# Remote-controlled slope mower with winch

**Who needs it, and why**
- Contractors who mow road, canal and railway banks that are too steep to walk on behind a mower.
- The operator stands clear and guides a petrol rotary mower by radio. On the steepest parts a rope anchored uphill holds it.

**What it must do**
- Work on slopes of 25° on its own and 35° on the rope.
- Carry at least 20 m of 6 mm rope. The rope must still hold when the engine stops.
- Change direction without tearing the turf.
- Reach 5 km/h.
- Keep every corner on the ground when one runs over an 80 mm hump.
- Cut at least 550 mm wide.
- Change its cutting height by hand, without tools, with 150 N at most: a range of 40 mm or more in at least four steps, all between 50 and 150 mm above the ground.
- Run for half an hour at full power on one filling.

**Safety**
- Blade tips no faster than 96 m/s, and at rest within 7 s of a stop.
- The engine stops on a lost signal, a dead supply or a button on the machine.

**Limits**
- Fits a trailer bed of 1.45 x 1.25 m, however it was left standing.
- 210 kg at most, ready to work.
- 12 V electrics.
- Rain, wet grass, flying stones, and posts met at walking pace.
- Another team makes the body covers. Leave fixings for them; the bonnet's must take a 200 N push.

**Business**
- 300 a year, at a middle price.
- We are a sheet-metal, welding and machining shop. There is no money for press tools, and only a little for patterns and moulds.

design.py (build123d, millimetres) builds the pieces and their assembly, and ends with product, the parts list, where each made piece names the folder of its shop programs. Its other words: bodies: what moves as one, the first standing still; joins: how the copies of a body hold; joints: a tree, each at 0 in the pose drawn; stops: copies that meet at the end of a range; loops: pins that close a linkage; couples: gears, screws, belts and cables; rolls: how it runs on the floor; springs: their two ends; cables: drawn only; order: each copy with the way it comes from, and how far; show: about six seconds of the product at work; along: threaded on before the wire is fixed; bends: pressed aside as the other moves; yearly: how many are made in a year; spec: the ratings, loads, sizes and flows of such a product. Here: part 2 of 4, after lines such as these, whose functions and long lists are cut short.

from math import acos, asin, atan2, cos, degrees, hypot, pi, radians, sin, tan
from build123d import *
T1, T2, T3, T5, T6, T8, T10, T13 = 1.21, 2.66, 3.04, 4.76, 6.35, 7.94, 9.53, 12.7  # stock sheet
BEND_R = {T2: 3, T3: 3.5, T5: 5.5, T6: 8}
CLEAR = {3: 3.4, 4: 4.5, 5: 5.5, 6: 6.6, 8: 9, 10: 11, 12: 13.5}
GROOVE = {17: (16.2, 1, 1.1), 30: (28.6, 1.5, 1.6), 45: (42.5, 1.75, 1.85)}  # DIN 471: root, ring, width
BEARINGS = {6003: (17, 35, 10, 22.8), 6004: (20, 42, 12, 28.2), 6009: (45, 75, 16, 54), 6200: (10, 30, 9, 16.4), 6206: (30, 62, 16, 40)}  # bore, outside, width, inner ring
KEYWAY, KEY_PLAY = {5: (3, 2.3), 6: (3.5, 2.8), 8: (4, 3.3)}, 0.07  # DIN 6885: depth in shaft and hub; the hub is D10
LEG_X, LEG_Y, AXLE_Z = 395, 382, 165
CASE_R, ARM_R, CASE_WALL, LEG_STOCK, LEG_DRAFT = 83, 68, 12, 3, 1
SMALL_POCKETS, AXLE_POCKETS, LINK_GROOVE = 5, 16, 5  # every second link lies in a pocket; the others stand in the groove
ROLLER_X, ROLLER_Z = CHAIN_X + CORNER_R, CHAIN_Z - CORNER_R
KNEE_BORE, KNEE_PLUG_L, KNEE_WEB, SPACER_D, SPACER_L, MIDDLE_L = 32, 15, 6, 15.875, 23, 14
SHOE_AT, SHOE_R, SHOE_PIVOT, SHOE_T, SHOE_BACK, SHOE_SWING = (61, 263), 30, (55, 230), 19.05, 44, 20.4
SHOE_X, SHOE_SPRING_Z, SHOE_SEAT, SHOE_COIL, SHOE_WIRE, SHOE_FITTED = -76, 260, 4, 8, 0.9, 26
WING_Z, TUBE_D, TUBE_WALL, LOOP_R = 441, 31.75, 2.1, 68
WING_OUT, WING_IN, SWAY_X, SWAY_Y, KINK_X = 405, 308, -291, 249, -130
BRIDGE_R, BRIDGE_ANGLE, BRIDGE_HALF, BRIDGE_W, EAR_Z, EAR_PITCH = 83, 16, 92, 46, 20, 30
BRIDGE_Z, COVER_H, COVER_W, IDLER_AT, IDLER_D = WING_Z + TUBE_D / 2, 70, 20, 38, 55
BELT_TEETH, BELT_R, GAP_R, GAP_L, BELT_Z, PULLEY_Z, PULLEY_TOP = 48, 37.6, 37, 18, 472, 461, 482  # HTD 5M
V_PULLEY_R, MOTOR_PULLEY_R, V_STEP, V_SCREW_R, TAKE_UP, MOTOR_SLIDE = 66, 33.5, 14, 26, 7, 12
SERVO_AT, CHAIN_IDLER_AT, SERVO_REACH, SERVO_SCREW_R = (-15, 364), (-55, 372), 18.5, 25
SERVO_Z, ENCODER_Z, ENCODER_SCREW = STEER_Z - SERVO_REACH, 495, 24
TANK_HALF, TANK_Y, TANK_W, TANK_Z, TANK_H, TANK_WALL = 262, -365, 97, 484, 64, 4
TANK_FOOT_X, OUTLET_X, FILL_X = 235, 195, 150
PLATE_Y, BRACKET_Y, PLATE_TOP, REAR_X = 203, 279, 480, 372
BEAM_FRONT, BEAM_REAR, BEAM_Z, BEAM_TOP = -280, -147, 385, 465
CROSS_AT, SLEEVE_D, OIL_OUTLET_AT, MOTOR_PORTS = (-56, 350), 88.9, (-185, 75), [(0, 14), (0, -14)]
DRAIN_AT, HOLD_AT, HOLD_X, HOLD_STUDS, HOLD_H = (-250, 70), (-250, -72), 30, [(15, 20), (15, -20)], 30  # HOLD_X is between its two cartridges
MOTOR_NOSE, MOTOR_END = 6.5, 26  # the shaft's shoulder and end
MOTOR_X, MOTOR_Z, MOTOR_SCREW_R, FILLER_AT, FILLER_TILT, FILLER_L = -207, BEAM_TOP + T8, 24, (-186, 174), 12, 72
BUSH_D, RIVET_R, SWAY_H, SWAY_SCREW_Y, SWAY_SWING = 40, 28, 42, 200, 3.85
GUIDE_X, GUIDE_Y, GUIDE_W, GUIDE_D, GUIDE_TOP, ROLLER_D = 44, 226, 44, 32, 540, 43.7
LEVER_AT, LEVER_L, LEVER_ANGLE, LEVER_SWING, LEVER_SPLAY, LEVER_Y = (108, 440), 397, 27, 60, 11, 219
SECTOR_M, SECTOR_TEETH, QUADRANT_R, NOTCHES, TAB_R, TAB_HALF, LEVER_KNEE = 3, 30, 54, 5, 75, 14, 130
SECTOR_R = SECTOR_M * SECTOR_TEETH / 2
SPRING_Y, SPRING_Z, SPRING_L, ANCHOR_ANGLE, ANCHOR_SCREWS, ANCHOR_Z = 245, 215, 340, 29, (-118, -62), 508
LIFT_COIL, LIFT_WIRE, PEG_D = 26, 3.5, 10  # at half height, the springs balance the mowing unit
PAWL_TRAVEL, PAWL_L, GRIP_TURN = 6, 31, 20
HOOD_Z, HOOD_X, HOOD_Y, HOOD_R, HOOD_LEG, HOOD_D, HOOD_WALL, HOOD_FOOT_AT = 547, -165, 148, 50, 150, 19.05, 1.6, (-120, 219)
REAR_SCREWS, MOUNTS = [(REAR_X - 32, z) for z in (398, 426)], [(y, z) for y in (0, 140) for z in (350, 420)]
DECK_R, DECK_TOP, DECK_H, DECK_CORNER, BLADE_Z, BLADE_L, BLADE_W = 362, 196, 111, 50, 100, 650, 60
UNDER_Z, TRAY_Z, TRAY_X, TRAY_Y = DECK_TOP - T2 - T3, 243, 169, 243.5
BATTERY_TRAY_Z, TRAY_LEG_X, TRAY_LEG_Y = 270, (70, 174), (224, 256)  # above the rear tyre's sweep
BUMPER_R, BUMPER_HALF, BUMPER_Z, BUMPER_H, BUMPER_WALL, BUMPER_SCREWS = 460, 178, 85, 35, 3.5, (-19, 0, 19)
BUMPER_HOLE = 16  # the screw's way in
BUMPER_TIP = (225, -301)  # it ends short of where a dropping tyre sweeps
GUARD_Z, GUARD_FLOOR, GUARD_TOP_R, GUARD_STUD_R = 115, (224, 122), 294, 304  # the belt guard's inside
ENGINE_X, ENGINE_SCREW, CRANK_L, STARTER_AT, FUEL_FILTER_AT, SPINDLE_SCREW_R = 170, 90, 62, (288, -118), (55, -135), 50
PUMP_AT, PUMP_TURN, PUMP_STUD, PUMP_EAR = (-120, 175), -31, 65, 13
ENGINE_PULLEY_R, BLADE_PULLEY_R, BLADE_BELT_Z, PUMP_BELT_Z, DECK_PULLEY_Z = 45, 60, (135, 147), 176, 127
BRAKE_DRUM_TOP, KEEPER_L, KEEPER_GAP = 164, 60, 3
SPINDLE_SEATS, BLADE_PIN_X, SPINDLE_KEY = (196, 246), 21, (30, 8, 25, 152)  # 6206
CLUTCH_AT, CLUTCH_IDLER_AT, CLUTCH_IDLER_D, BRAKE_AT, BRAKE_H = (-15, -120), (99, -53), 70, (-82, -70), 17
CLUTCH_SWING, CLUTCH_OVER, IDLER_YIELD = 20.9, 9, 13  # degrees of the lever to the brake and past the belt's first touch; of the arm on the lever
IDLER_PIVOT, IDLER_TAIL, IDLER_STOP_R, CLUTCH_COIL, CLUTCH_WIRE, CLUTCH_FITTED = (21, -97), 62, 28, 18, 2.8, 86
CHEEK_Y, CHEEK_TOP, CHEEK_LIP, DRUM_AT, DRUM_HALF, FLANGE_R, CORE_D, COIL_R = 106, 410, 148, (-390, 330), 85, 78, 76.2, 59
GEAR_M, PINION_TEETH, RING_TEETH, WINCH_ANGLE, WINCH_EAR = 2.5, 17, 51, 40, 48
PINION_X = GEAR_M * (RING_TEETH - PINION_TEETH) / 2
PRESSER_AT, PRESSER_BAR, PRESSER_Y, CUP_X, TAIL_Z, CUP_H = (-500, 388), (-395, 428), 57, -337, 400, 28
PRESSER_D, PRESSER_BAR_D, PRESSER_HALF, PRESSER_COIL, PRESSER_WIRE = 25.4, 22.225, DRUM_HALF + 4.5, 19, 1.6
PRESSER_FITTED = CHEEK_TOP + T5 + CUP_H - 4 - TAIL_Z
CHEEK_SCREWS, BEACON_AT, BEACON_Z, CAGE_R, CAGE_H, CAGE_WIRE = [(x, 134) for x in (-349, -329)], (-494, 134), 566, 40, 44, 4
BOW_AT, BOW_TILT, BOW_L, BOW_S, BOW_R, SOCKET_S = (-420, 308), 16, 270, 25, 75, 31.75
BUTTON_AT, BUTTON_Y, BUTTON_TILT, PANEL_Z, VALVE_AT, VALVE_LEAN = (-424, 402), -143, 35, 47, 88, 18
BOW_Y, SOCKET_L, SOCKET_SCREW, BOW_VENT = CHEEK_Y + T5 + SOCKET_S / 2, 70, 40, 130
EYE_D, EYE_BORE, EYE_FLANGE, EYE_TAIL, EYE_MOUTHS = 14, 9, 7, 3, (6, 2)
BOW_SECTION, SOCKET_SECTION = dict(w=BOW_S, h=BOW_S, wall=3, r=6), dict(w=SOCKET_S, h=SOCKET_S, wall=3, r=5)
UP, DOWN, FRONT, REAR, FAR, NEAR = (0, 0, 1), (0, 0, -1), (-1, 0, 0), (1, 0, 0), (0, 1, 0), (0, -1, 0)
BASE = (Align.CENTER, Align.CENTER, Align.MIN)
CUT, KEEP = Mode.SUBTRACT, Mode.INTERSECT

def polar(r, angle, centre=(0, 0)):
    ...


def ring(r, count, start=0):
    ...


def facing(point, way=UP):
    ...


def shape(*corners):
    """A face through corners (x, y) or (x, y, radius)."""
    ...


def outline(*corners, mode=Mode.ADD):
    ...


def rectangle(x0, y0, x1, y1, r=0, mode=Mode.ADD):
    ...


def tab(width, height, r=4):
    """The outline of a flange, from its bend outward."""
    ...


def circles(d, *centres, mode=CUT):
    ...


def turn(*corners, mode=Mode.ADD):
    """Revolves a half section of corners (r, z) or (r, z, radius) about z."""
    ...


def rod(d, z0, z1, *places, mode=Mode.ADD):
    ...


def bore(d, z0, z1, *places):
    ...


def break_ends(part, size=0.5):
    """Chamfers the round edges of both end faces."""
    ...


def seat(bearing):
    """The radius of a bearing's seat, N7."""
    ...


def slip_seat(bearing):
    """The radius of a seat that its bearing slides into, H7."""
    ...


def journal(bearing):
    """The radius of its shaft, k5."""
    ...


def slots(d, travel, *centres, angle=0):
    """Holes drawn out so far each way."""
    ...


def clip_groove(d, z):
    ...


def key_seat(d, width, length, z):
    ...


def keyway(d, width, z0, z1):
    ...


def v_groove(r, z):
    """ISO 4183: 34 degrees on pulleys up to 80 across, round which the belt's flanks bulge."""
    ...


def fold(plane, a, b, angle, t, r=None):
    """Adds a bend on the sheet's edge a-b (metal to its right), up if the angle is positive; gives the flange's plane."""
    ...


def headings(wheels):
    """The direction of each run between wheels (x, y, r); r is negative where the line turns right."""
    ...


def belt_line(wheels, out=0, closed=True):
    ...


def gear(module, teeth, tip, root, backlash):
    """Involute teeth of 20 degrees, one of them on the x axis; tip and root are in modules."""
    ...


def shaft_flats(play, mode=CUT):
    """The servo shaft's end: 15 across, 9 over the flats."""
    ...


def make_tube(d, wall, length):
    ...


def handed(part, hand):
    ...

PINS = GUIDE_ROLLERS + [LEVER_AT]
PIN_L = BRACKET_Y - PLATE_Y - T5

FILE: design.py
def make_guide_roller():
    a = GUIDE_Y - PLATE_Y - T5 - 0.3
    b, r = a + GUIDE_D + 0.6, ROLLER_D / 2
    with BuildPart() as roller:
        turn((10.1, 0.4), (14, 0.4), (14, a - 5), (30, a - 5), (30, a), (r, a), (r, b), (30, b), (30, b + 5), (14, b + 5), (14, PIN_L - 0.4), (10.1, PIN_L - 0.4))
        break_ends(roller)
    return roller.part


def make_sway_pivot():
    with BuildPart() as pivot:
        turn((0, 0), (15, 0), (15, 5.5), (10, 5.5), (10, 16), (0, 16))
        break_ends(pivot)
        bore(10, 0, 16)
    return pivot.part

def make_sway_bar():
    with BuildPart() as bar:
        with BuildSketch():
            Rectangle(2 * SWAY_Y, SWAY_H)
            circles(56, mode=Mode.ADD)
            circles(74, (SWAY_Y, 0), (-SWAY_Y, 0), mode=Mode.ADD)
            with Locations((SWAY_Y + 25, 0), (-SWAY_Y - 25, 0)):
                SlotCenterToCenter(50, 50, mode=CUT)
            rectangle(-SWAY_Y - 18, -40, SWAY_Y + 18, 40, mode=KEEP)
            circles(20.3)
            circles(CLEAR[6], *ring(SWAY_SCREW_Y, 2), *ring(SWAY_SCREW_Y - 42, 2))
        extrude(amount=T5)
    return bar.part


def make_sway_bracket():
    x = BEAM_FRONT - 16 - T5 - BEND_R[T5]
    half, rise = CHEEK_LIP - 2, WING_Z - CHEEK_TOP - T5 - BEND_R[T5]
    with BuildPart() as bracket:
        with BuildSketch():
            edge = [(x, -half), (-362, -half, 10), (-362, -100, 8), (-346, -92, 6), (-358, -78, 8), (-358, -42, 8), (-340, -30, 8)]
            outline(*edge, *[(c[0], -c[1], *c[2:]) for c in edge[::-1]])
            circles(CLEAR[8], *[(sx, s * y) for sx, y in CHEEK_SCREWS for s in (1, -1)])
            circles(22, (CUP_X, PRESSER_Y), (CUP_X, -PRESSER_Y))
        extrude(amount=T5)
        with BuildSketch(fold(Plane.XY, (x, half), (x, -half), 90, T5)):
            tab(2 * half, rise + 19, 6)
            circles(CLEAR[10], (half, rise))
        extrude(amount=T5)
    return bracket.part


def make_controller_plate():
    half, set_back = PLATE_Y - T5 - BEND_R[T5], T5 + BEND_R[T5]
    with BuildPart() as plate:
        with BuildSketch():
            edge = [(165, 330, 10), (165, 384, 5), (half, 384), (half, 440), (165, 440, 5), (165, 484, 4), (154, 495, 4)]
            outline(*edge, *[(-c[0], *c[1:]) for c in edge[::-1]])
            with Locations((70, 400), (-70, 400)):
                SlotOverall(115, 76, rotation=90, mode=CUT)
            circles(CLEAR[5], *MOUNTS, *[(y, 478) for y in (-130, 0, 130)])
        extrude(amount=T5)
        for a, b in (((half, 440), (half, 384)), ((-half, 384), (-half, 440))):
            with BuildSketch(fold(Plane.XY, a, b, -90, T5)):
                tab(56, 34, 6)
                circles(CLEAR[8], *[(abs(z - a[1]), REAR_X - set_back - x) for x, z in REAR_SCREWS])
            extrude(amount=T5)
    return plate.part


# ---------------------------------------------------------------- height lever

def make_lever_sector(hand):
    mesh = 180 - LEVER_ANGLE
    with BuildPart() as sector:
        with BuildSketch():
            add(Rot(Z=mesh) * gear(SECTOR_M, SECTOR_TEETH, 1, 1.25, 0.4))
            outline((0, 0), polar(90, mesh - 90), polar(120, mesh - 36), polar(90, mesh + 18), mode=KEEP)
            Circle(SECTOR_R - 1.25 * SECTOR_M - 0.2)
            outline((0, -30), (LEVER_KNEE - 14, -19), (LEVER_KNEE, -19), (LEVER_KNEE, 19), (LEVER_KNEE - 14, 19), (0, 30))
            circles(30.2)
        extrude(amount=T6)
        with BuildSketch(fold(Plane.XY, (LEVER_KNEE, 19), (LEVER_KNEE, -19), LEVER_SPLAY, T6)):
            outline((0, 0), (38, 0), (34, 45, 6), (4, 45, 6))
        extrude(amount=T6)
    return handed(sector.part, hand)


ARM_L = (LEVER_L - LEVER_KNEE - (T6 + BEND_R[T6]) * sin(radians(LEVER_SPLAY))) / cos(radians(LEVER_SPLAY))
HANDLE_HALF = LEVER_Y - BEND_R[T6] + (T6 + BEND_R[T6]) * cos(radians(LEVER_SPLAY)) - ARM_L * sin(radians(LEVER_SPLAY))
HANDLE_D, GRIP_D, GRIP_WALL, GRIP_HALF, COLLAR_L, COLLAR_WALL = 28.575, 34.925, 2.8, round(HANDLE_HALF - 16), 6, 3
GRIP_HOLE = GRIP_HALF - 8


def make_lever_arm():
    root, tip = (4, 22), (ARM_L - 30, 12)
    with BuildPart() as arm:
        with BuildSketch():
            outline(root, tip, (tip[0] + 4, 10), (ARM_L, 10), (ARM_L, -10), (tip[0] + 4, -10), (tip[0], -tip[1]), (root[0], -root[1]))
            circles(42, (ARM_L, 0), mode=Mode.ADD)
            circles(10, (ARM_L, 0))
        extrude(amount=T2)
        for a, b in ((root, tip), ((tip[0], -tip[1]), (root[0], -root[1]))):
            with BuildSketch(fold(Plane.XY, a, b, 90, T2)):
                tab(hypot(b[0] - a[0], b[1] - a[1]), 9, 3)
            extrude(amount=T2)
    return arm.part


def make_handle():
    with BuildPart() as handle:
        add(Pos(Z=-HANDLE_HALF - 10) * make_tube(HANDLE_D, 2, 2 * HANDLE_HALF + 20))
        for s in (1, -1):
            split(bisect_by=Plane((0, 0, s * HANDLE_HALF), z_dir=(tan(radians(LEVER_SPLAY)), 0, s)), keep=Keep.BOTTOM)
    return handle.part


def make_grip():  # twisted, it winds up two wires that draw both pawls
    with BuildPart() as grip:
        add(Pos(Z=-GRIP_HALF) * make_tube(GRIP_D, GRIP_WALL, 2 * GRIP_HALF))
        bore(3, 0, GRIP_D, *[facing((0, 0, s * GRIP_HOLE), FAR) for s in (1, -1)])
    return grip.part


def make_grip_collar():
    return make_tube(GRIP_D, COLLAR_WALL, COLLAR_L)


def make_lever_hub():
    with BuildPart() as hub:
        turn((10.25, 0.4), (15, 0.4), (15, PIN_L - 0.4), (10.25, PIN_L - 0.4))
        break_ends(hub)
    return hub.part


def make_pawl_tab():
    reach = LEVER_Y - PLATE_Y - T5 / 2
    with BuildPart() as lug:
        with BuildSketch():
            outline((reach, -TAB_HALF), (reach, TAB_HALF), (-13, TAB_HALF, 8), (-13, -TAB_HALF, 8))
            circles(12)  # M12 x 1.5
        extrude(amount=T13)
    return lug.part


# ---------------------------------------------------------------- mowing unit

CLUTCH_SERVO = Pos(*CLUTCH_AT, DECK_TOP) * Rot(Z=-25) * Rot(X=180)
ENGINE_SCREWS = [(ENGINE_X + a * ENGINE_SCREW, b * ENGINE_SCREW) for a in (1, -1) for b in (1, -1)]
SPINDLE_SCREWS = ring(SPINDLE_SCREW_R, 4, 45)
CLUTCH_SCREWS = [tuple((CLUTCH_SERVO * Pos(*p)).position)[:2] for p in ring(SERVO_SCREW_R, 3)]
KEEPERS = [polar(r + 2.5 + KEEPER_GAP + 5, a, (x, 0)) for x, r, angles in ((ENGINE_X, ENGINE_PULLEY_R, (40, -55)), (0, BLADE_PULLEY_R, (140, 195))) for a in angles]
DECK_HOLES = {64: [(0, 0)], 36: [(ENGINE_X, 0)], 34: [PUMP_AT], 19: [CLUTCH_AT], CLEAR[8]: ENGINE_SCREWS + SPINDLE_SCREWS, CLEAR[6]: CLUTCH_SCREWS}
SKIRT = [Rot(Z=90 * k + a) * facing((0, 0, BUMPER_Z + BUMPER_H / 2), NEAR) for k in range(4) for a in BUMPER_SCREWS]
GUIDE_TAB, GUIDE_FEET = 18, [(GUIDE_X, s * (GUIDE_Y + T3 / 2)) for s in (1, -1)]
DECK_ONLY = {7: [(-140, -255), (-140, 255)], GUIDE_TAB + 2: GUIDE_FEET}  # drains, and the guides' tabs


def make_deck():
    low = DECK_TOP - DECK_H
    with BuildPart() as deck:
        turn((0, DECK_TOP), (DECK_R, DECK_TOP, DECK_CORNER), (DECK_R, low), (DECK_R - T2, low), (DECK_R - T2, DECK_TOP - T2, DECK_CORNER - T2), (0, DECK_TOP - T2))
        for d, places in (DECK_HOLES | DECK_ONLY).items():
            bore(d, DECK_TOP - T2, DECK_TOP, *places)
        bore(CLEAR[6], DECK_R - 5, DECK_R + 1, *SKIRT)
    return deck.part


def make_deck_plate():
    with BuildPart() as plate:
        with BuildSketch():
            outline((280, -110), (280, 110), (80, 270, 20), (-195, 230), (-195, 130, 20), (-85, -30, 20), (-60, -270, 20), (80, -270, 20))
            Circle(GUARD_TOP_R - 5, mode=KEEP)
            for d, places in DECK_HOLES.items():
                circles(d, *places)
            with Locations(*GUIDE_FEET):
                Rectangle(GUIDE_TAB + 0.2, T3 + 0.2, mode=CUT)
        extrude(amount=T3)
    return plate.part


GUARD_LINE = [(0, GUARD_Z), (50, GUARD_Z), GUARD_FLOOR, (GUARD_TOP_R, DECK_TOP - T2), (GUARD_STUD_R + 8, DECK_TOP - T2)]
GUARD_BEND, GUARD_STUDS = 6, ring(GUARD_STUD_R, 6, 45)


def make_belt_guard():  # keeps grass and stones from the belts; its floor is a cone, which is stiff and drains at the spindle
    centre, *bends, rim = GUARD_LINE
    ways = headings([(*p, 0) for p in GUARD_LINE])
    under = [(*polar(T1 / cos(radians(b - a) / 2), (a + b) / 2 - 90, p), GUARD_BEND + (T1 if b > a else -T1)) for p, a, b in zip(bends, ways, ways[1:])]
    with BuildPart() as guard:
        turn(centre, *[(*p, GUARD_BEND) for p in bends], rim, (rim[0], rim[1] - T1), *under[::-1], (0, GUARD_Z - T1))
        bore(64, GUARD_Z - T1, GUARD_Z)
        bore(8, rim[1] - T1, rim[1], *GUARD_STUDS)
    return guard.part


def make_height_guide():
    half, length = GUIDE_W / 2 - T3 - BEND_R[T3], GUIDE_TOP - DECK_TOP
    with BuildPart() as guide:
        with BuildSketch():
            Rectangle(2 * half, length)
            rectangle(-GUIDE_TAB / 2, -length / 2, GUIDE_TAB / 2, -length / 2 - T2 - T3)  # through the deck, into its plate
        extrude(amount=T3)
        for s in (1, -1):
            with BuildSketch(fold(Plane.XY, (s * half, s * length / 2), (s * half, -s * length / 2), 90, T3)):
                tab(length, GUIDE_D - T3 - BEND_R[T3], 0)
            extrude(amount=T3)
    return guide.part


def make_rack():
    p, line, flank = pi * SECTOR_M, LEVER_AT[0] - SECTOR_R, SECTOR_M * tan(radians(20))
    gap = [(line - 1.25 * SECTOR_M, p / 4 - 1.25 * flank), (line + 2 * SECTOR_M, p / 4 + 2 * flank)]
    with BuildPart() as rack:
        with BuildSketch():
            rectangle(GUIDE_X - 10, -2.5 * p, line + SECTOR_M, 7.5 * p)
            with Locations(*[(0, k * p) for k in range(-2, 8)]):
                outline(*gap, *[(x, -z) for x, z in gap[::-1]], mode=CUT)
        extrude(amount=T6)
    return rack.part


def make_spring_peg():
    with BuildPart() as peg:
        rod(PEG_D, 0, GUIDE_D - 2)
        rod(PEG_D + 5, GUIDE_D - 2, GUIDE_D + 2)
        break_ends(peg)
    return peg.part


def make_gusset():
    with BuildPart() as gusset:
        with BuildSketch():
            outline((0, 0), (90, 0), (90, 8, 3), (8, 62, 3), (0, 62))
        extrude(amount=T3 / 2, both=True)
    return gusset.part

def make_tray():
    with BuildPart() as tray:
        with BuildSketch():
            half = TRAY_X - GUIDE_X - GUIDE_W / 2
            outline((-half, -24), (half, -24, 22), (half, 24, 22), (-half, 24))
            with Locations((half - 30, 0)):
                SlotOverall(36, 7, mode=CUT)
        extrude(amount=T5)
    return tray.part


def make_tray_leg():  # two stand under the battery
    with BuildPart() as leg:
        with BuildSketch():
            rectangle(TRAY_LEG_X[0], DECK_TOP, TRAY_LEG_X[1], BATTERY_TRAY_Z, 2)
        extrude(amount=T3 / 2, both=True)
    return leg.part

def make_battery_holder():
    with BuildPart() as holder:
        with BuildSketch():
            Rectangle(152, 48)
        extrude(amount=T2)
        for s in (1, -1):
            with BuildSketch(fold(Plane.XY, (s * 76, s * 24), (s * 76, -s * 24), 90, T2)):
                tab(48, 30, 6)
            extrude(amount=T2)
    return holder.part


def make_bumper_blank(inset=0):
    with BuildPart() as blank:
        with BuildSketch():
            edge = [(BUMPER_HALF, -BUMPER_R - 10), (BUMPER_HALF, -346, 25), BUMPER_TIP, (0, -1.5)]
            outline(*edge, *[(-c[0], *c[1:]) for c in edge[-2::-1]])
            Circle(BUMPER_R, mode=KEEP)
            circles(2 * DECK_R)
            fillet([v for v in vertices() if v.Y < -400], 20)
            fillet([v for v in vertices() if v.Y > -310], 6.2)
            if inset:
                offset(amount=-inset)
        extrude(amount=BUMPER_H / 2 - inset, both=True)
        fillet([e for e in blank.edges() if not e.bounding_box().size.Z > 1], 6 - inset)
    return blank.part


def make_bumper():
    with BuildPart() as bumper:
        add(make_bumper_blank())
        add(make_bumper_blank(BUMPER_WALL), mode=CUT)
        radial = [Rot(Z=a) * facing((0, 0, 0), NEAR) for a in BUMPER_SCREWS]
        bore(BUMPER_HOLE, BUMPER_R - 10, BUMPER_R + 1, *radial)
        bore(CLEAR[6], DECK_R - 1, DECK_R + 10, *radial)
    return bumper.part


def make_spindle_housing():
    (low, high), r = SPINDLE_SEATS, slip_seat(6206)
    with BuildPart() as housing:
        turn((r, low), (60, low), (60, low + 12), (39, low + 12), (39, high + 16), (r, high + 16), (r, high), (28, high), (28, low + 16), (r, low + 16))
        break_ends(housing)
        bore(8, low, low + 12, *SPINDLE_SCREWS)
    return housing.part


def make_spindle():
    low, top = BLADE_Z + T5, SPINDLE_SEATS[1] + 16
    with BuildPart() as spindle:
        turn((0, low), (30, low), (30, DECK_PULLEY_Z), (journal(6206), DECK_PULLEY_Z), (journal(6206), top + 5), (0, top + 5))
        break_ends(spindle)
        bore(12, low, low + 32)
        bore(6, low, DECK_PULLEY_Z, (BLADE_PIN_X, 0), (-BLADE_PIN_X, 0))
        clip_groove(30, top)
        key_seat(*SPINDLE_KEY)
    return spindle.part


def make_blade_pulley():  # its plain rim is the brake drum
    with BuildPart() as pulley:
        turn((15.015, DECK_PULLEY_Z), (BLADE_PULLEY_R + 2.5, DECK_PULLEY_Z), (BLADE_PULLEY_R + 2.5, BRAKE_DRUM_TOP), (19, BRAKE_DRUM_TOP), (19, SPINDLE_SEATS[0]), (15.015, SPINDLE_SEATS[0]))
        break_ends(pulley)
        for z in BLADE_BELT_Z:
            v_groove(BLADE_PULLEY_R, z)
        keyway(30, 8, DECK_PULLEY_Z, SPINDLE_SEATS[0])
    return pulley.part


def make_engine_pulley():
    recess = DECK_TOP - CRANK_L - 0.5
    with BuildPart() as pulley:
        turn((12.5, recess), (21, recess), (21, DECK_PULLEY_Z), (ENGINE_PULLEY_R + 2.5, DECK_PULLEY_Z), (ENGINE_PULLEY_R + 2.5, PUMP_BELT_Z + 8), (12.5, PUMP_BELT_Z + 8))
        break_ends(pulley)
        for z in (*BLADE_BELT_Z, PUMP_BELT_Z):
            v_groove(ENGINE_PULLEY_R, z)
        keyway(25, 8, DECK_PULLEY_Z, PUMP_BELT_Z + 8)
    return pulley.part


def make_pump_pulley():
    with BuildPart() as pulley:
        turn((8, -12.5), (16, -12.5), (16, -8), (ENGINE_PULLEY_R + 2.5, -8), (ENGINE_PULLEY_R + 2.5, 8), (8, 8))
        break_ends(pulley)
        v_groove(ENGINE_PULLEY_R, 0)
        keyway(16, 5, -12.5, 8)
    return pulley.part


EDGE_L, EDGE_ANGLE, EDGE_LAND, SAIL_L = 120, 30, 0.3, 90


def make_blade():  # it widens to its sails in a long curve, with no notch
    half, w = BLADE_L / 2, BLADE_W / 2
    root = w + 8
    with BuildPart() as blade:
        with BuildSketch():
            end = [(half, -w), (half, root), (half - SAIL_L, root), (half - SAIL_L - 30, w, 80)]
            outline(*end, *[(-c[0], -c[1], *c[2:]) for c in end])
            circles(12.3)
            circles(6.3, (BLADE_PIN_X, 0), (-BLADE_PIN_X, 0))
        extrude(amount=T5)
        for s in (1, -1):
            with BuildSketch(fold(Plane.XY, (s * (half - SAIL_L), s * root), (s * half, s * root), 25, T5, 12)):
                outline((0, 0), (SAIL_L, 0), (SAIL_L - 3, 20, 5), (18, 20, 8))
            extrude(amount=T5)
            bevel = shape((-s * w, EDGE_LAND), (-s * w, T5), (-s * (w - (T5 - EDGE_LAND) / tan(radians(EDGE_ANGLE))), T5))
            extrude(Plane.YZ.offset(s * half) * bevel, EDGE_L, dir=(-s, 0, 0), mode=CUT)
    return blade.part


IDLER_STOP = polar(IDLER_STOP_R, -90, IDLER_PIVOT)
CLUTCH_HOOK = (IDLER_PIVOT[0] + 10, IDLER_PIVOT[1] - IDLER_TAIL)  # the spring runs along x from here


def make_clutch_lever():  # on the servo's shaft, without a rod
    x, y = CLUTCH_HOOK[0] + CLUTCH_FITTED, CLUTCH_HOOK[1]
    with BuildPart() as lever:
        with BuildSketch():
            add(Face(belt_line([(*BRAKE_AT, 12), (*CLUTCH_AT, 20)])))
            add(Face(belt_line([(*CLUTCH_AT, 20), (IDLER_STOP[0] + 10, IDLER_STOP[1], 15), (*IDLER_PIVOT, 13)])))
            outline((IDLER_STOP[0], y + 20), (x, y + 20, 6), (x, y - 12), (x + 18, y - 12, 6), (x + 18, y + 42, 20), (IDLER_STOP[0], y + 42))
            with Locations(CLUTCH_AT):
                shaft_flats(0.1)
            circles(8.2, BRAKE_AT)
            circles(8, IDLER_PIVOT)
            circles(7.98, IDLER_STOP)
            circles(5, (x + 8, y))
        extrude(amount=T6)
    return lever.part


def make_clutch_arm():  # it rides on the lever, and its spring keeps the belts tight as they stretch
    x, y = CLUTCH_HOOK
    with BuildPart() as arm:
        with BuildSketch():
            add(Face(belt_line([(*IDLER_PIVOT, 18), (*CLUTCH_IDLER_AT, 12)])))
            outline((x - 20, y - 12, 6), (x, y - 12), (x, y + 12), (x + 7, y + 34), (x + 7, IDLER_PIVOT[1]), (x - 26, IDLER_PIVOT[1] - 4))
            circles(22.2, IDLER_PIVOT)
            circles(8.2, CLUTCH_IDLER_AT)
            circles(5, (x - 8, y))
            with Locations(Pos(*IDLER_PIVOT) * Rot(Z=IDLER_YIELD / 2) * Pos(Y=-IDLER_STOP_R)):  # the stop pin's slot
                SlotOverall(8.15 + IDLER_STOP_R * radians(IDLER_YIELD), 8.6, mode=CUT)
        extrude(amount=T6)
    return arm.part


def make_clutch_hub():
    with BuildPart() as hub:
        rod(22, 0.1, 24.9)
        break_ends(hub)
        bore(10, 0, 25)
    return hub.part


def make_clutch_spring():  # it hooks through both eyes, but is drawn only up to their edges
    return make_tube(CLUTCH_COIL, CLUTCH_WIRE, CLUTCH_FITTED)


# ---------------------------------------------------------------- winch

WINCH = Pos(*DRUM_AT) * Rot(Z=WINCH_ANGLE)  # in a cheek's plane; x points to the pinion
BUTTON = Pos(*BUTTON_AT) * Rot(Z=BUTTON_TILT)
BUTTON_SCREWS, HOUSING_SCREWS, BEACON_SCREWS = [(-22, -22), (-6, -22)], ring(21.5, 2), ring(25, 2)
spots = lambda place, points: [tuple((place * Pos(*p)).position)[:2] for p in points]


def make_winch_cheek(hand):
    top, lip_x = CHEEK_TOP - T5 - BEND_R[T5], -515 if hand > 0 else -366
    with BuildPart() as cheek:
        with BuildSketch():
            nose = [(lip_x, top), (-520, top - 6, 2)] if hand > 0 else [(lip_x, top), (lip_x, top - 6), (lip_x - 8, top - 6), (lip_x - 8, CHEEK_TOP, 4), (-520, CHEEK_TOP, 8)]
            outline(*nose, (-520, 296, 10), (-325, 286, 20), (-205, BEAM_Z - 10, 5), (-205, BEAM_Z), (BEAM_FRONT, BEAM_Z), (BEAM_FRONT, top))
            circles(CLEAR[8], DRUM_AT, PRESSER_AT)
            if hand < 0:
                circles(62, *spots(WINCH, [(PINION_X, 0)]))
                circles(4, *spots(BUTTON, BUTTON_SCREWS))
            else:
                circles(12, (-484, 321))
                circles(5, (-472, 336))
        extrude(amount=T5)
        with BuildSketch(fold(Plane.XY, (lip_x, top), (BEAM_FRONT, top), -90, T5)):
            root = CHEEK_Y + T5 + BEND_R[T5]
            tab(BEAM_FRONT - lip_x, CHEEK_LIP - root)
            circles(CLEAR[8], *[(x - lip_x, y - root) for x, y in CHEEK_SCREWS])
            if hand > 0:
                circles(CLEAR[8], (BEACON_AT[0] - lip_x, BEACON_AT[1] - root))
        extrude(amount=T5)
    return handed(cheek.part, hand)


def make_winch_flange():
    with BuildPart() as flange:
        with BuildSketch():
            add(Face(belt_line([(0, 0, 34), (0, WINCH_EAR, 11)])))
            add(Face(belt_line([(0, 0, 34), (0, -WINCH_EAR, 11)])))
            circles(32)
            circles(CLEAR[6], *ring(MOTOR_SCREW_R, 3, 60))
            circles(9.8, (0, WINCH_EAR), (0, -WINCH_EAR))
        extrude(amount=T6)
    return flange.part


def make_pinion():
    with BuildPart() as pinion:
        rod(30, MOTOR_NOSE, 15)
        extrude(Pos(Z=15) * gear(GEAR_M, PINION_TEETH, 1, 1.25, 0.15), MOTOR_END - 15)
        bore(16, 0, MOTOR_END)
        keyway(16, 5, 0, MOTOR_END)
        bore(5, 0, 16, facing((0, 0, 10.75), FAR))
    return pinion.part


def make_ring_gear():
    with BuildPart() as wheel:
        with BuildSketch():
            Circle(FLANGE_R - 3)
            add(gear(GEAR_M, RING_TEETH, 1.45, 0.7, -0.6), mode=CUT)
        extrude(amount=T10)
    return wheel.part


def make_drum_core():
    return make_tube(CORE_D, 3, 2 * DRUM_HALF)


def make_drum_flange():
    with BuildPart() as flange:
        with BuildSketch():
            Circle(FLANGE_R)
            circles(48.2)
            circles(7, (0, CORE_D / 2 + 9))  # the rope's end is knotted here
        extrude(amount=T5)
    return flange.part


def make_drum_hub():
    r = seat(6003)
    with BuildPart() as hub:
        turn((r, 0), (24, 0), (24, -20), (15, -20), (15, -10), (r, -10))
        break_ends(hub)
    return hub.part


def make_winch_axle():
    with BuildPart() as axle:
        rod(2 * journal(6003), -CHEEK_Y, CHEEK_Y)
        rod(19.05, 7 - DRUM_HALF, DRUM_HALF - 7)
        break_ends(axle)
        for s in (1, -1):
            clip_groove(17, s * (DRUM_HALF + T5 + 0.55) - 0.55)
            bore(8, CHEEK_Y - 22, CHEEK_Y, facing((0, 0, 0), (0, 0, s)))
    return axle.part


def make_presser_arm():
    x, z = DRUM_AT
    with BuildPart() as arm:
        with BuildSketch():
            outline((-500, 376), (-470, 392, 30), (-435, 408, 30), (x - 14, z + COIL_R, 4), (x + 14, z + COIL_R, 4), (CUP_X + 14, TAIL_Z - 13, 4), (CUP_X + 14, TAIL_Z),
                    (CUP_X + 6.5, TAIL_Z), (CUP_X + 6.5, TAIL_Z + 9, 2), (CUP_X - 6.5, TAIL_Z + 9, 2), (CUP_X - 6.5, TAIL_Z), (-368, TAIL_Z, 6), (-376, 448, 14),
                    (-432, 440, 60), (-475, 415, 60), (-505, 400))
            circles(36, PRESSER_AT, mode=Mode.ADD)
            circles(PRESSER_D + 0.2, PRESSER_AT)
            circles(PRESSER_BAR_D + 0.2, PRESSER_BAR)
        extrude(amount=T5 / 2, both=True)
    return arm.part


def make_presser_tube():
    return make_tube(PRESSER_D, 3, 2 * PRESSER_HALF)


def make_presser_bar():
    return make_tube(PRESSER_BAR_D, 2.4, 2 * PRESSER_Y + 6)


def make_presser_spring():
    return make_tube(PRESSER_COIL, PRESSER_WIRE, PRESSER_FITTED)


def make_spring_cup():
    with BuildPart() as cup:
        turn((11, 0), (14, 0), (14, CUP_H), (7, CUP_H), (7, CUP_H - 4), (11, CUP_H - 4))
        break_ends(cup)
    return cup.part


def box_section(w, h, wall, r):
    RectangleRounded(w, h, r)
    RectangleRounded(w - 2 * wall, h - 2 * wall, r - wall, mode=CUT)


def bow_line():
    with BuildLine() as path:
        FilletPolyline((0, BOW_Y), (-BOW_L, BOW_Y), (-BOW_L, -BOW_Y), (0, -BOW_Y), radius=BOW_R)
    return path.wire()


def make_bow():
    path = bow_line()
    with BuildPart() as bow:
        with BuildSketch(Plane.YZ), Locations((BOW_Y, 0)):
            box_section(**BOW_SECTION)
        sweep(path=path)
        bore(CLEAR[6], -15, 15, (-SOCKET_SCREW, BOW_Y), (-SOCKET_SCREW, -BOW_Y))
        bore(4, -BOW_Y - BOW_S, BOW_Y + BOW_S, facing((-BOW_VENT, 0, 0), FAR))
        bore(EYE_D, -BOW_S, BOW_S, facing((-BOW_L, 0, 0), FRONT))
    return bow.part


def make_bow_socket():
    with BuildPart() as socket:
        with BuildSketch(Plane.YZ):
            box_section(**SOCKET_SECTION)
        extrude(amount=SOCKET_L / 2, both=True)
        bore(CLEAR[6], -16, 16)
    return socket.part


def make_bow_hook():  # the fairlead: a flanged eye through the bow's nose, which brings the rope to the drum from any side
    r, hole, back = EYE_D / 2 - 0.05, EYE_BORE / 2, -BOW_S - EYE_TAIL
    with BuildPart() as hook:
        turn((hole, back, EYE_MOUTHS[1]), (r, back), (r, 0), (12.5, 0), (12.5, EYE_FLANGE - 1), (11.5, EYE_FLANGE), (hole, EYE_FLANGE, EYE_MOUTHS[0]))
    return hook.part


def make_button_bracket():
    y = -BUTTON_Y - CHEEK_Y - T5
    set_back = T3 + BEND_R[T3]
    with BuildPart() as bracket:
        with BuildSketch():
            outline((-30, -set_back), (-30, -30, 5), (2, -30, 5), (2, -14, 3), (30, -14, 3), (30, -set_back))
            circles(CLEAR[4], *BUTTON_SCREWS)
        extrude(amount=T3)
        with BuildSketch(fold(Plane.XY, (-30, -set_back), (30, -set_back), 90, T3)):
            tab(60, y - set_back + 20, 12)
            circles(14, (30, y - set_back))
            circles(CLEAR[4], *[(30 + x, y - set_back) for x, _ in HOUSING_SCREWS])
        extrude(amount=T3)
    return bracket.part


def make_button_housing():
    with BuildPart() as housing:
        turn((14, 0), (29, 0), (29, 34), (25, 52), (25, 58), (21, 58), (21, PANEL_Z), (8.1, PANEL_Z), (8.1, PANEL_Z - 3.5), (14, PANEL_Z - 3.5))
        break_ends(housing, 1)
        for z in (12, 19, 26):
            turn((28, z), (29, z), (29, z + 2.5), (28, z + 2.5), mode=CUT)
        bore(4, 0, 14, *HOUSING_SCREWS)
    return housing.part


def make_beacon_post():
    with BuildPart() as post:
        rod(14.287, 0, BEACON_Z - CHEEK_TOP)
        bore(8, 0, 22)
    return post.part


def make_beacon_plate():
    with BuildPart() as plate:
        with BuildSketch():
            Circle(CAGE_R + 4)
            circles(CLEAR[6], *BEACON_SCREWS)
        extrude(amount=T3)
    return plate.part


def make_guard_post():
    return make_tube(CAGE_WIRE, 0, CAGE_H - CAGE_WIRE / 2)


def make_guard_ring():
    with BuildPart() as hoop:
        Torus(CAGE_R, CAGE_WIRE / 2)
    return hoop.part


# ---------------------------------------------------------------- bought units

def make_engine():  # its outside only
    with BuildPart() as engine:
        with BuildSketch():
            RectangleRounded(2 * ENGINE_SCREW + 26, 2 * ENGINE_SCREW + 26, 14)
        extrude(amount=190)
        with BuildSketch(Plane.XY.offset(185)):
            outline((-200, -95, 45), (-30, -185, 60), (120, -135, 70), (135, 60, 80), (70, 140, 60), (-70, 130, 70), (-140, 30, 120))
        extrude(amount=145)
        fillet(engine.edges().group_by(Axis.Z)[-1], 32)
        turn((0, 325), (119, 325), (119, 340, 4), (104, 340), (104, 336), (97, 336), (97, 346, 3), (42, 352), (42, 355), (33, 355), (33, 340), (0, 340))  # fan screen
        with Locations(Rot(Z=-28)):  # cylinder, fins and head
            with Locations((-35, -125, 95)):
                Box(90, 70, 92, align=BASE)
            with Locations(*[(-35, -y, 85) for y in (118, 130, 142, 154)]):
                Box(112, 4, 102, align=BASE)
        with BuildSketch(Plane.XY.offset(135)):  # silencer
            outline((-175, 20, 25), (-60, 20), (-60, 160, 25), (-160, 150, 45))
        extrude(amount=135)
        for place in ((-150, -85), (-35, -135)):  # air filter's knobs
            rod(36, 320, 334, place)
            with Locations((*place, 334)):
                Box(30, 8, 8, align=BASE)
        rod(22, 150, 320, (86, 140))  # dipstick
        rod(48, 305, 335, (86, 140))
        rod(60, 120, 240, (STARTER_AT[0] - ENGINE_X, STARTER_AT[1]))
        rod(26, 125, 190, FUEL_FILTER_AT)
        rod(50, 164, 190, (12, -140))  # pulse fuel pump
        with Locations((-35, -163, 150)):  # throttle servo
            Box(40, 20, 38, align=BASE)
        bore(30.1, 0, 40)
        bore(8, 0, 22, *[(x - ENGINE_X, y) for x, y in ENGINE_SCREWS])
    return engine.part


def make_unit_shaft(d, collar, shoulder, end, key, key_l, thread):
    """The keyed output shaft of a unit whose face is z = 0."""
    with BuildPart() as shaft:
        rod(collar, -30, shoulder)
        rod(d, shoulder, end)
        key_seat(d, key, key_l, (shoulder + end) / 2)
        bore(thread, end - 2.5 * thread, end)
    return shaft.part


def make_hydraulic_motor():  # ports at its side and at its end; the plugs of those not in use are left off
    with BuildPart() as motor:
        turn((0, 0), (30, 0, 2), (30, -112, 5), (0, -112))
        rod(19, -114, -112, *MOTOR_PORTS)
        bore(20.1, -31, 0)
        bore(6, -14, 0, *ring(MOTOR_SCREW_R, 3, 60))
        bore(16, 16, 31, facing((0, 0, -VALVE_AT), (*polar(1, WINCH_ANGLE - 180), 0)))
    return motor.part


PUMP_PORTS = [facing((x, -40, z), NEAR) for x, z in ((18, 50), (-18, 50), (0, 95))]  # the loop's two sides, and the inlet


def make_pump():
    with BuildPart() as pump:
        with BuildSketch():
            SlotOverall(2 * PUMP_STUD + 34, 36)
            Circle(40)
            slots(10, TAKE_UP, *ring(PUMP_STUD, 2))  # it slides to tighten its belt
        extrude(amount=PUMP_EAR)
        with BuildSketch(Plane.XY.offset(PUMP_EAR)):
            RectangleRounded(84, 80, 14)
        extrude(amount=105)
        with Locations((0, 60, 30)):  # swashplate actuator
            Box(56, 40, 55, align=BASE)
        rod(20, 0, 14, *PUMP_PORTS, facing((0, 0, PUMP_EAR + 105)))
        bore(20.1, 0, 31)
    return pump.part


def make_valve():
    with BuildPart() as valve:
        Box(30, 40, 30)
        for way in (FAR, NEAR):  # banjo fittings
            end = facing((0, 0, 0), way)
            for z0, z1 in ((20, 34), (56, 64)):
                extrude(end * Pos(Z=z0) * shape(*ring(12, 6)), z1 - z0)
            add(end * revolve(Plane.XZ * shape((0, 34), (9, 34), (14.5, 45, 18), (9, 56), (0, 56)), Axis.Z, mode=Mode.PRIVATE))
            rod(14, -38, 0, Pos(Y=45 * way[1]) * Rot(Y=35))
        rod(22, -26, -15)
        rod(16, -38, -26)
        bore(10.1, 0, 15)
        bore(13.1, 0, 5.1)
    return valve.part


def make_valve_lever():
    with BuildPart() as lever:
        with BuildSketch(Plane.XY.offset(17)):
            add(Face(belt_line([(0, 0, 12), (0, 78, 5)])))
        extrude(amount=6)
        rod(10, 1, 27)
        rod(13, 1, 5)
    return lever.part

def make_holding_valve():  # shut until the pump's pressure opens it, so that the rope holds when the tyres slip
    with BuildPart() as valve:
        with Locations((HOLD_X / 2, 0, 0)):
            Box(32 + HOLD_X, 56, HOLD_H, align=BASE)
        rod(19, 28, 34, facing((0, 0, HOLD_H / 2), NEAR), facing((HOLD_X, 0, HOLD_H / 2), NEAR))  # the holding cartridge, and the reducing one ahead of it
        rod(18, 16, 22, facing((0, 0, HOLD_H / 2), FRONT), facing((HOLD_X, 0, HOLD_H / 2), REAR))
        bore(CLEAR[6], 0, HOLD_H, *HOLD_STUDS)
        bore(8, 0, 1, *HOLD_STUDS)
    return valve.part


def make_drain_plug():
    with BuildPart() as plug:
        extrude(shape(*ring(9.8, 6)), 6)
        rod(12, -10, 0)
    return plug.part


def make_servo():
    with BuildPart() as servo:
        turn((0, -2), (14, -2), (30, -26), (44, -26, 3), (44, -66, 5), (0, -66))
        rod(14, -30, 0, *ring(SERVO_SCREW_R, 3))
        rod(58, 25, 150, facing((0, 22, -42), FRONT))
        rod(12, -66, -30, *ring(43, 4, 15))  # the gear case's screw bosses
        rod(13, -74, -66)
        bore(17.1, -21, 0)
        bore(6, -14, 0, *ring(SERVO_SCREW_R, 3))
    return servo.part

def make_servo_shaft():
    with BuildPart() as shaft:
        rod(17, -20, SERVO_REACH)
        with BuildSketch(Plane.XY.offset(SERVO_REACH)):
            shaft_flats(0, Mode.ADD)
        extrude(amount=6)
        rod(8, SERVO_REACH, SERVO_REACH + 17)
    return shaft.part


def make_idler(d, hub, width, recess=0):  # hub, bearing and roller as one
    with BuildPart() as idler:
        rod(16, 0, hub)
        rod(d, hub, hub + width)
        bore(8.2, 0, hub + width)
        if recess:
            bore(d - 10, hub + width - recess, hub + width)
    return idler.part


def make_encoder():
    with BuildPart() as encoder:
        turn((7, 0), (28.5, 0), (28.5, 18, 2), (19, 18), (19, 3), (7, 3))
        bore(CLEAR[3], 0, 18, *ring(ENCODER_SCREW, 2, 90))
    return encoder.part


def make_encoder_rotor():
    with BuildPart() as rotor:
        turn((3, 3.1), (18.9, 3.1), (18.9, 11), (7, 11), (7, 15), (3, 15))
    return rotor.part


def make_pawl_body():
    with BuildPart() as body:
        rod(12, -20, 0)
        extrude(shape(*ring(8.08, 6)), 7)
        bore(6.06, -20, 7)
    return body.part


def make_pawl():
    with BuildPart() as pawl:
        turn((0, -26), (2.5, -26), (3, -25.5), (3, 7.3), (7, 7.3), (7, 15), (9, 19, 3), (9, PAWL_L, 4), (0, PAWL_L))
    return pawl.part


def make_fuel_neck():
    with BuildPart() as neck:
        turn((22, 0), (28, 0), (28, 22), (26, 22), (26, 44), (22, 44))
    return neck.part


def make_fuel_cap():
    with BuildPart() as cap:
        turn((26, 24), (40, 24), (40, 46, 6), (21, 52), (19, 56, 2), (0, 56), (0, 44), (26, 44))
        bore(14, 24, 56, *ring(43, 10))
    return cap.part


def make_oil_filter():
    with BuildPart() as head:
        turn((0, -14), (18, -14), (18, 0), (31, 0, 2), (31, 7), (29, 8), (29, 15, 3), (12, 20), (12, 42, 4), (0, 42))
        extrude(Pos(Z=42) * shape(*ring(11, 6)), 6)
        rod(15, 0, 45, facing((0, 0, 31), REAR))
        rod(13, 14, 26, (0, 21))  # breather
    return head.part


def make_rope_coil():
    turns = int(2 * DRUM_HALF / 6)
    with BuildPart() as coil:
        with BuildSketch(Plane.XZ):
            rectangle(CORE_D / 2, -3 * turns, COIL_R - 2.5, 3 * turns)
            circles(5.9, *[(COIL_R - 2.95, 6 * k + 3 - 3 * turns) for k in range(turns)], mode=Mode.ADD)
        revolve(axis=Axis.Z)
    return coil.part


def make_carabiner():
    path = belt_line([(0, -22, 22), (0, -82, 22)])
    with BuildPart() as hook:
        sweep(Face(Wire.make_circle(5, Plane(path @ 0, z_dir=path % 0))), path)
        rod(14, 40, 66, facing((-22, 0, 0), NEAR))
    return hook.part


def make_beacon():
    with BuildPart() as lamp:
        turn((0, 0), (36, 0), (36, 14), (35, 14), (35, 40, 14), (17, 43), (17, 44), (0, 44))
        bore(6, 0, 16, *BEACON_SCREWS)
    return lamp.part


def make_stop_button():  # even when latched, its head stands 12 proud of the housing, to be gripped and reset
    with BuildPart() as button:
        turn((0, -28), (8, -28), (8, 0), (10, 0), (10, 5), (6.5, 5), (6.5, 13), (15, 13), (15, 27, 7), (0, 27))
    return button.part


POSTS = ring(60, 2, 180)  # plus, minus


def make_battery():
    with BuildPart() as battery:
        with BuildSketch():
            RectangleRounded(151, 65, 5)
        extrude(amount=117)
        rod(14, 117, 125, *POSTS)
        bore(6, 113, 125, *POSTS)
    return battery.part


def make_fuse():
    with BuildPart() as fuse:
        with BuildSketch():
            rectangle(-7, -7, 32, 7, 3)
            circles(CLEAR[6])
        extrude(amount=2)
        with Locations((21, 0, 2)):
            Box(16, 14, 14, align=BASE)
    return fuse.part


def make_controller():
    with BuildPart() as box:
        with BuildSketch():
            RectangleRounded(170, 95, 5)
        extrude(amount=40)
        bore(5, 0, 10, *CONTROLLER_HOLES)
    return box.part


def make_battery_strap():
    with BuildPart() as strap:
        with BuildSketch(Plane.YZ):
            outline((-34, -0.7), (-24.6, -T2 - T5 - 1.5), (24.6, -T2 - T5 - 1.5), (34, -0.7), (34, 118.5), (-34, 118.5))
            outline((-32.5, 0), (-24, -T2 - T5), (24, -T2 - T5), (32.5, 0), (32.5, 117), (-32.5, 117), mode=CUT)
        extrude(amount=12.5, both=True)
    return strap.part


def make_rubber_mount():
    with BuildPart() as mount:
        rod(15, 0, 15)
        rod(5, 15, 23)
        bore(5, 0, 7)
    return mount.part


def make_tank_foot():
    with BuildPart() as foot:
        rod(28, 0, TANK_Z - BRIDGE_Z)
        bore(8, 0, 20)
    return foot.part


def make_sway_bush():
    with BuildPart() as bush:
        rod(58, -11, 11, across(0))
        bore(60, -7.5, 7.5, across(0))
        rod(50, -7.5, 7.5, across(0))
        with BuildSketch(Plane.YZ):
            Circle(TUBE_D / 2)
            rectangle(0, -13.5, 30, 13.5)
        extrude(amount=11, both=True, mode=CUT)
    return bush.part


def make_grommet():
    with BuildPart() as grommet:
        turn((4, -2.5), (8.2, -2.5, 1), (8.2, 0), (7, 0), (7, T3), (10, T3), (10, T3 + 2.5, 1), (4, T3 + 2.5))
    return grommet.part


# ---------------------------------------------------------------- standard parts

HEX = {6: (10, 4, 5.2, 7), 8: (13, 5.3, 6.8, 9.2), 10: (16, 6.4, 8.4, 11.4), 12: (18, 7.5, 10.8, 14.4)}  # flats, head, nut, lock nut


def make_hex_screw(d, length):
    with BuildPart() as screw:
        with BuildSketch():
            RegularPolygon(HEX[d][0] / 2, 6, major_radius=False)
        extrude(amount=HEX[d][1])
        rod(d, -length, 0)
    return screw.part


def make_socket_screw(d, length, button=False):
    head, high, key = (1.75 * d, 0.55 * d, d - 2) if button else ({3: 5.5, 4: 7, 5: 8.5, 6: 10, 8: 13}[d], d, {3: 2.5, 8: 6}.get(d, d - 1))
    with BuildPart() as screw:
        turn((0, -length), (d / 2, -length), (d / 2, 0), (head / 2, 0), (head / 2, high, high - 0.6 if button else 0), (0, high))
        with BuildSketch(Plane.XY.offset(high)):
            RegularPolygon(key / 2, 6, major_radius=False)
        extrude(amount=-0.55 * high, mode=CUT)
    return screw.part


def make_shoulder_screw():  # ISO 7379 10 x 25, M8
    with BuildPart() as screw:
        turn((0, -13), (4, -13), (4, 0), (4.98, 0), (4.98, 25), (8, 25), (8, 32), (0, 32))
        with BuildSketch(Plane.XY.offset(32)):
            RegularPolygon(2.5, 6, major_radius=False)
        extrude(amount=-4, mode=CUT)
    return screw.part


def make_hex_spacer():
    with BuildPart() as spacer:
        with BuildSketch():
            RegularPolygon(5, 6, major_radius=False)
        extrude(amount=KEEPER_L)
        bore(6, 0, 14)
    return spacer.part


def make_set_screw(d, length):
    with BuildPart() as screw:
        rod(d, -length, 0)
        with BuildSketch():
            RegularPolygon(d / 4, 6, major_radius=False)
        extrude(amount=-0.4 * length, mode=CUT)
    return screw.part


def make_threaded_rod(d, length):
    with BuildPart() as stud:
        rod(d, -length, 0)
    return stud.part


def make_nut(d):
    flats, _, high, total = HEX[d]
    with BuildPart() as nut:
        with BuildSketch():
            RegularPolygon(flats / 2, 6, major_radius=False)
        extrude(amount=high)
        rod(0.93 * flats, 0, total)
        bore(d, 0, total)
    return nut.part


def make_thin_nut():
    with BuildPart() as nut:
        with BuildSketch():
            RegularPolygon(5, 6, major_radius=False)
            circles(6)
        extrude(amount=3.2)
    return nut.part


def make_washer(bore_d, d, t):
    return make_tube(d, (d - bore_d) / 2, t)


def make_bearing(number, part):  # the balls are a ridge on the inner ring
    small, large, width, race = BEARINGS[number]
    track = lambda gap: [(race / 2 + gap + h, width * z + s * gap) for h, z, s in ((0, 0, 0), (0, 0.3, -1), (2, 0.3, -1), (2, 0.7, 1), (0, 0.7, 1), (0, 1, 0))]
    bore_side, outside = [(small / 2, 0), (small / 2, width)], [(large / 2, 0), (large / 2, width)]
    start, end = {"inner": (bore_side, track(0)), "outer": (track(0.05), outside), "whole": (bore_side, outside)}[part]
    with BuildPart() as bearing:
        turn(*start, *end[::-1])
    return bearing.part


def make_circlip(d):
    root, t, _ = GROOVE[d]
    with BuildPart() as clip:
        with BuildSketch():
            Circle(root / 2 + 1.2 + 0.08 * d)
            circles(root)
            rectangle(-d, -0.08 * d, 0, 0.08 * d, mode=CUT)
        extrude(amount=t)
    return clip.part


def make_key(width, height, length):
    with BuildPart() as key:
        with BuildSketch(Plane.YZ):
            SlotOverall(length, width, rotation=90)
        extrude(amount=height)
    return key.part


def make_weld_stud(d, length):  # ISO 13918 PT
    with BuildPart() as stud:
        rod(d + 1.5, 0, 0.8)
        rod(d, 0, length)
    return stud.part


def make_rivet(grip):
    with BuildPart() as rivet:
        turn((0, 3), (4.35, 3, 2.9), (4.35, 0), (2.5, 0), (2.5, -grip), (4.35, -grip), (4.35, -grip - 3, 2.9), (0, -grip - 3))
    return rivet.part


# ---------------------------------------------------------------- places

def side(y):
    """Upright, along the machine: a sketch's x and y are the product's x and z."""
    return Location(Plane.XZ.offset(-y))


def across(x):
    return Location(Plane.YZ.offset(x))


def both_sides(y, t):
    return [side(s * (y + t / 2) + t / 2) for s in SIDES]


def on(frames, *places):
    return [frame * place for frame in frames for place in places]


def at(points, z, flip=False):
    return [Pos(*p, z) * Rot(X=180 * flip) for p in points]


def bent(angle, t):
    return Pos(Z=t + BEND_R[t]) * Rot(X=angle) * Pos(Z=-t - BEND_R[t])


def key_at(d, width, length, z):
    return Pos(d / 2 - KEYWAY[width][0], 0, z)


SIDES, FLIP = (1, -1), Rot(X=180)  # the far (right) side comes first, then the near (left)
CORNERS = [(x, s) for s in SIDES for x in (-1, 1)]
LEGS = [Pos(x * LEG_X, s * LEG_Y) for x, s in CORNERS]
AXLES = on(LEGS, Pos(Z=AXLE_Z) * across(0))
KNEES = on(LEGS, facing((ROLLER_X, 0, ROLLER_Z), FAR))
KNEE_STACK = [("Roller spacer", SPACER_L), ("Chain roller", 9), ("Groove spacer", LINK_GROOVE), ("Chain roller", 9)]
KNEE_STACK += [("Middle spacer", MIDDLE_L), *KNEE_STACK[::-1]]
in_knees = lambda name: on(KNEES, *[Pos(Z=ARM_R - KNEE_PLUG_L - sum(w for _, w in KNEE_STACK[:k + 1])) for k, (kind, _) in enumerate(KNEE_STACK) if kind == name])
SHOE_SPRINGS = on(LEGS, *[facing((SHOE_X, s * (SHOE_BACK - SHOE_SEAT), SHOE_SPRING_Z), (0, s, 0)) for s in SIDES])
QUARTERS = on([Pos(Z=WING_Z)], Rot(), Rot(Y=180), FLIP, Rot(Z=180))
WINGS = [Rot(), FLIP]
STUBS = [facing((0, 0, WING_Z), (0, s, 0)) for s in SIDES]
HANDS = [-x * s for x, s in CORNERS]
BRIDGE_X, BRIDGE_Y = polar(BRIDGE_R, -BRIDGE_ANGLE, (-LEG_X, LEG_Y))
BRIDGES = [Pos(-x * BRIDGE_X, s * BRIDGE_Y, BRIDGE_Z) * Rot(Z=s * (90 + x * BRIDGE_ANGLE)) for x, s in CORNERS]
EAR_SCREWS = [b * facing((e * BRIDGE_HALF, y * EAR_PITCH / 2, EAR_Z), (e, 0, 0)) for k, b in enumerate(BRIDGES) for e in (1, -1)[:1 + k % 2] for y in (1, -1)]
SUPPORTS = on(BRIDGES[::2], Location(Plane((-BRIDGE_HALF, 0, EAR_Z), x_dir=NEAR, z_dir=FRONT)))
ENCODER_FEET = [BRIDGES[k] * Rot(Z=90 * HANDS[k]) * Pos(Z=T5) for k in (1, 3)]
ENCODERS = on(ENCODER_FEET, Pos(BRIDGE_R, 0, ENCODER_Z - BRIDGE_Z - T5))
BELT_IDLERS = on(BRIDGES[::2], Pos(IDLER_AT, 0, T5))
SERVOS = [Pos(SERVO_AT[0], s * SERVO_AT[1], SERVO_Z) for s in SIDES]
CHAIN_IDLERS = [Pos(CHAIN_IDLER_AT[0], s * CHAIN_IDLER_AT[1], SERVO_Z + T5) for s in SIDES]
V_PULLEYS = [LEGS[0] * Pos(Z=PULLEY_TOP + V_STEP), LEGS[2] * Pos(Z=PULLEY_TOP)]
TANK_FEET = [Pos(x * TANK_FOOT_X, TANK_Y, BRIDGE_Z) * Rot(Z=90 - 90 * x) for x in (-1, 1)]
FUEL_NECK = Pos(FILL_X, TANK_Y + 8, TANK_Z + TANK_H)
BUSHES = [facing((0, s * y, WING_Z), (0, s * way, 0)) for s in SIDES for y, way in ((PLATE_Y, -1), (BRACKET_Y + T5, 1))]
ROLLER_PINS = [facing((x, s * (PLATE_Y + T5), z), (0, s, 0)) for s in SIDES for x, z in PINS]
ANCHORS = [Pos(GUIDE_X, s * SPRING_Y) * Rot(Z=s * ANCHOR_ANGLE) for s in SIDES]
ANCHOR_BOLTS = [a * facing((x, 0, ANCHOR_Z), (0, s, 0)) for a, s in zip(ANCHORS, SIDES) for x in ANCHOR_SCREWS]
HOOD_FEET = [Pos(HOOD_FOOT_AT[0], s * HOOD_FOOT_AT[1], PLATE_TOP + T5) * Rot(Z=90 - s * (90 - ANCHOR_ANGLE)) for s in SIDES]
REAR_BOLTS = [facing((x, s * (PLATE_Y + T5), z), (0, s, 0)) for s in SIDES for x, z in REAR_SCREWS]
CHEEK_BOLTS = at([(x, s * y) for s in SIDES for x, y in CHEEK_SCREWS], CHEEK_TOP + T5)
FILLER = Pos(*FILLER_AT, BEAM_TOP - T3 / 2) * Rot(Y=-FILLER_TILT)
LEVER = Pos(*LEVER_AT) * Rot(Z=LEVER_ANGLE)
SECTORS = [side(s * (LEVER_Y + T6)) * LEVER for s in SIDES]
ARMS = [f * Pos(LEVER_KNEE) * w * Rot(Z=-90) * bent(LEVER_SPLAY, T6) * Rot(Z=90) * Pos(Z=-T2) for f, w in zip(SECTORS, WINGS)]
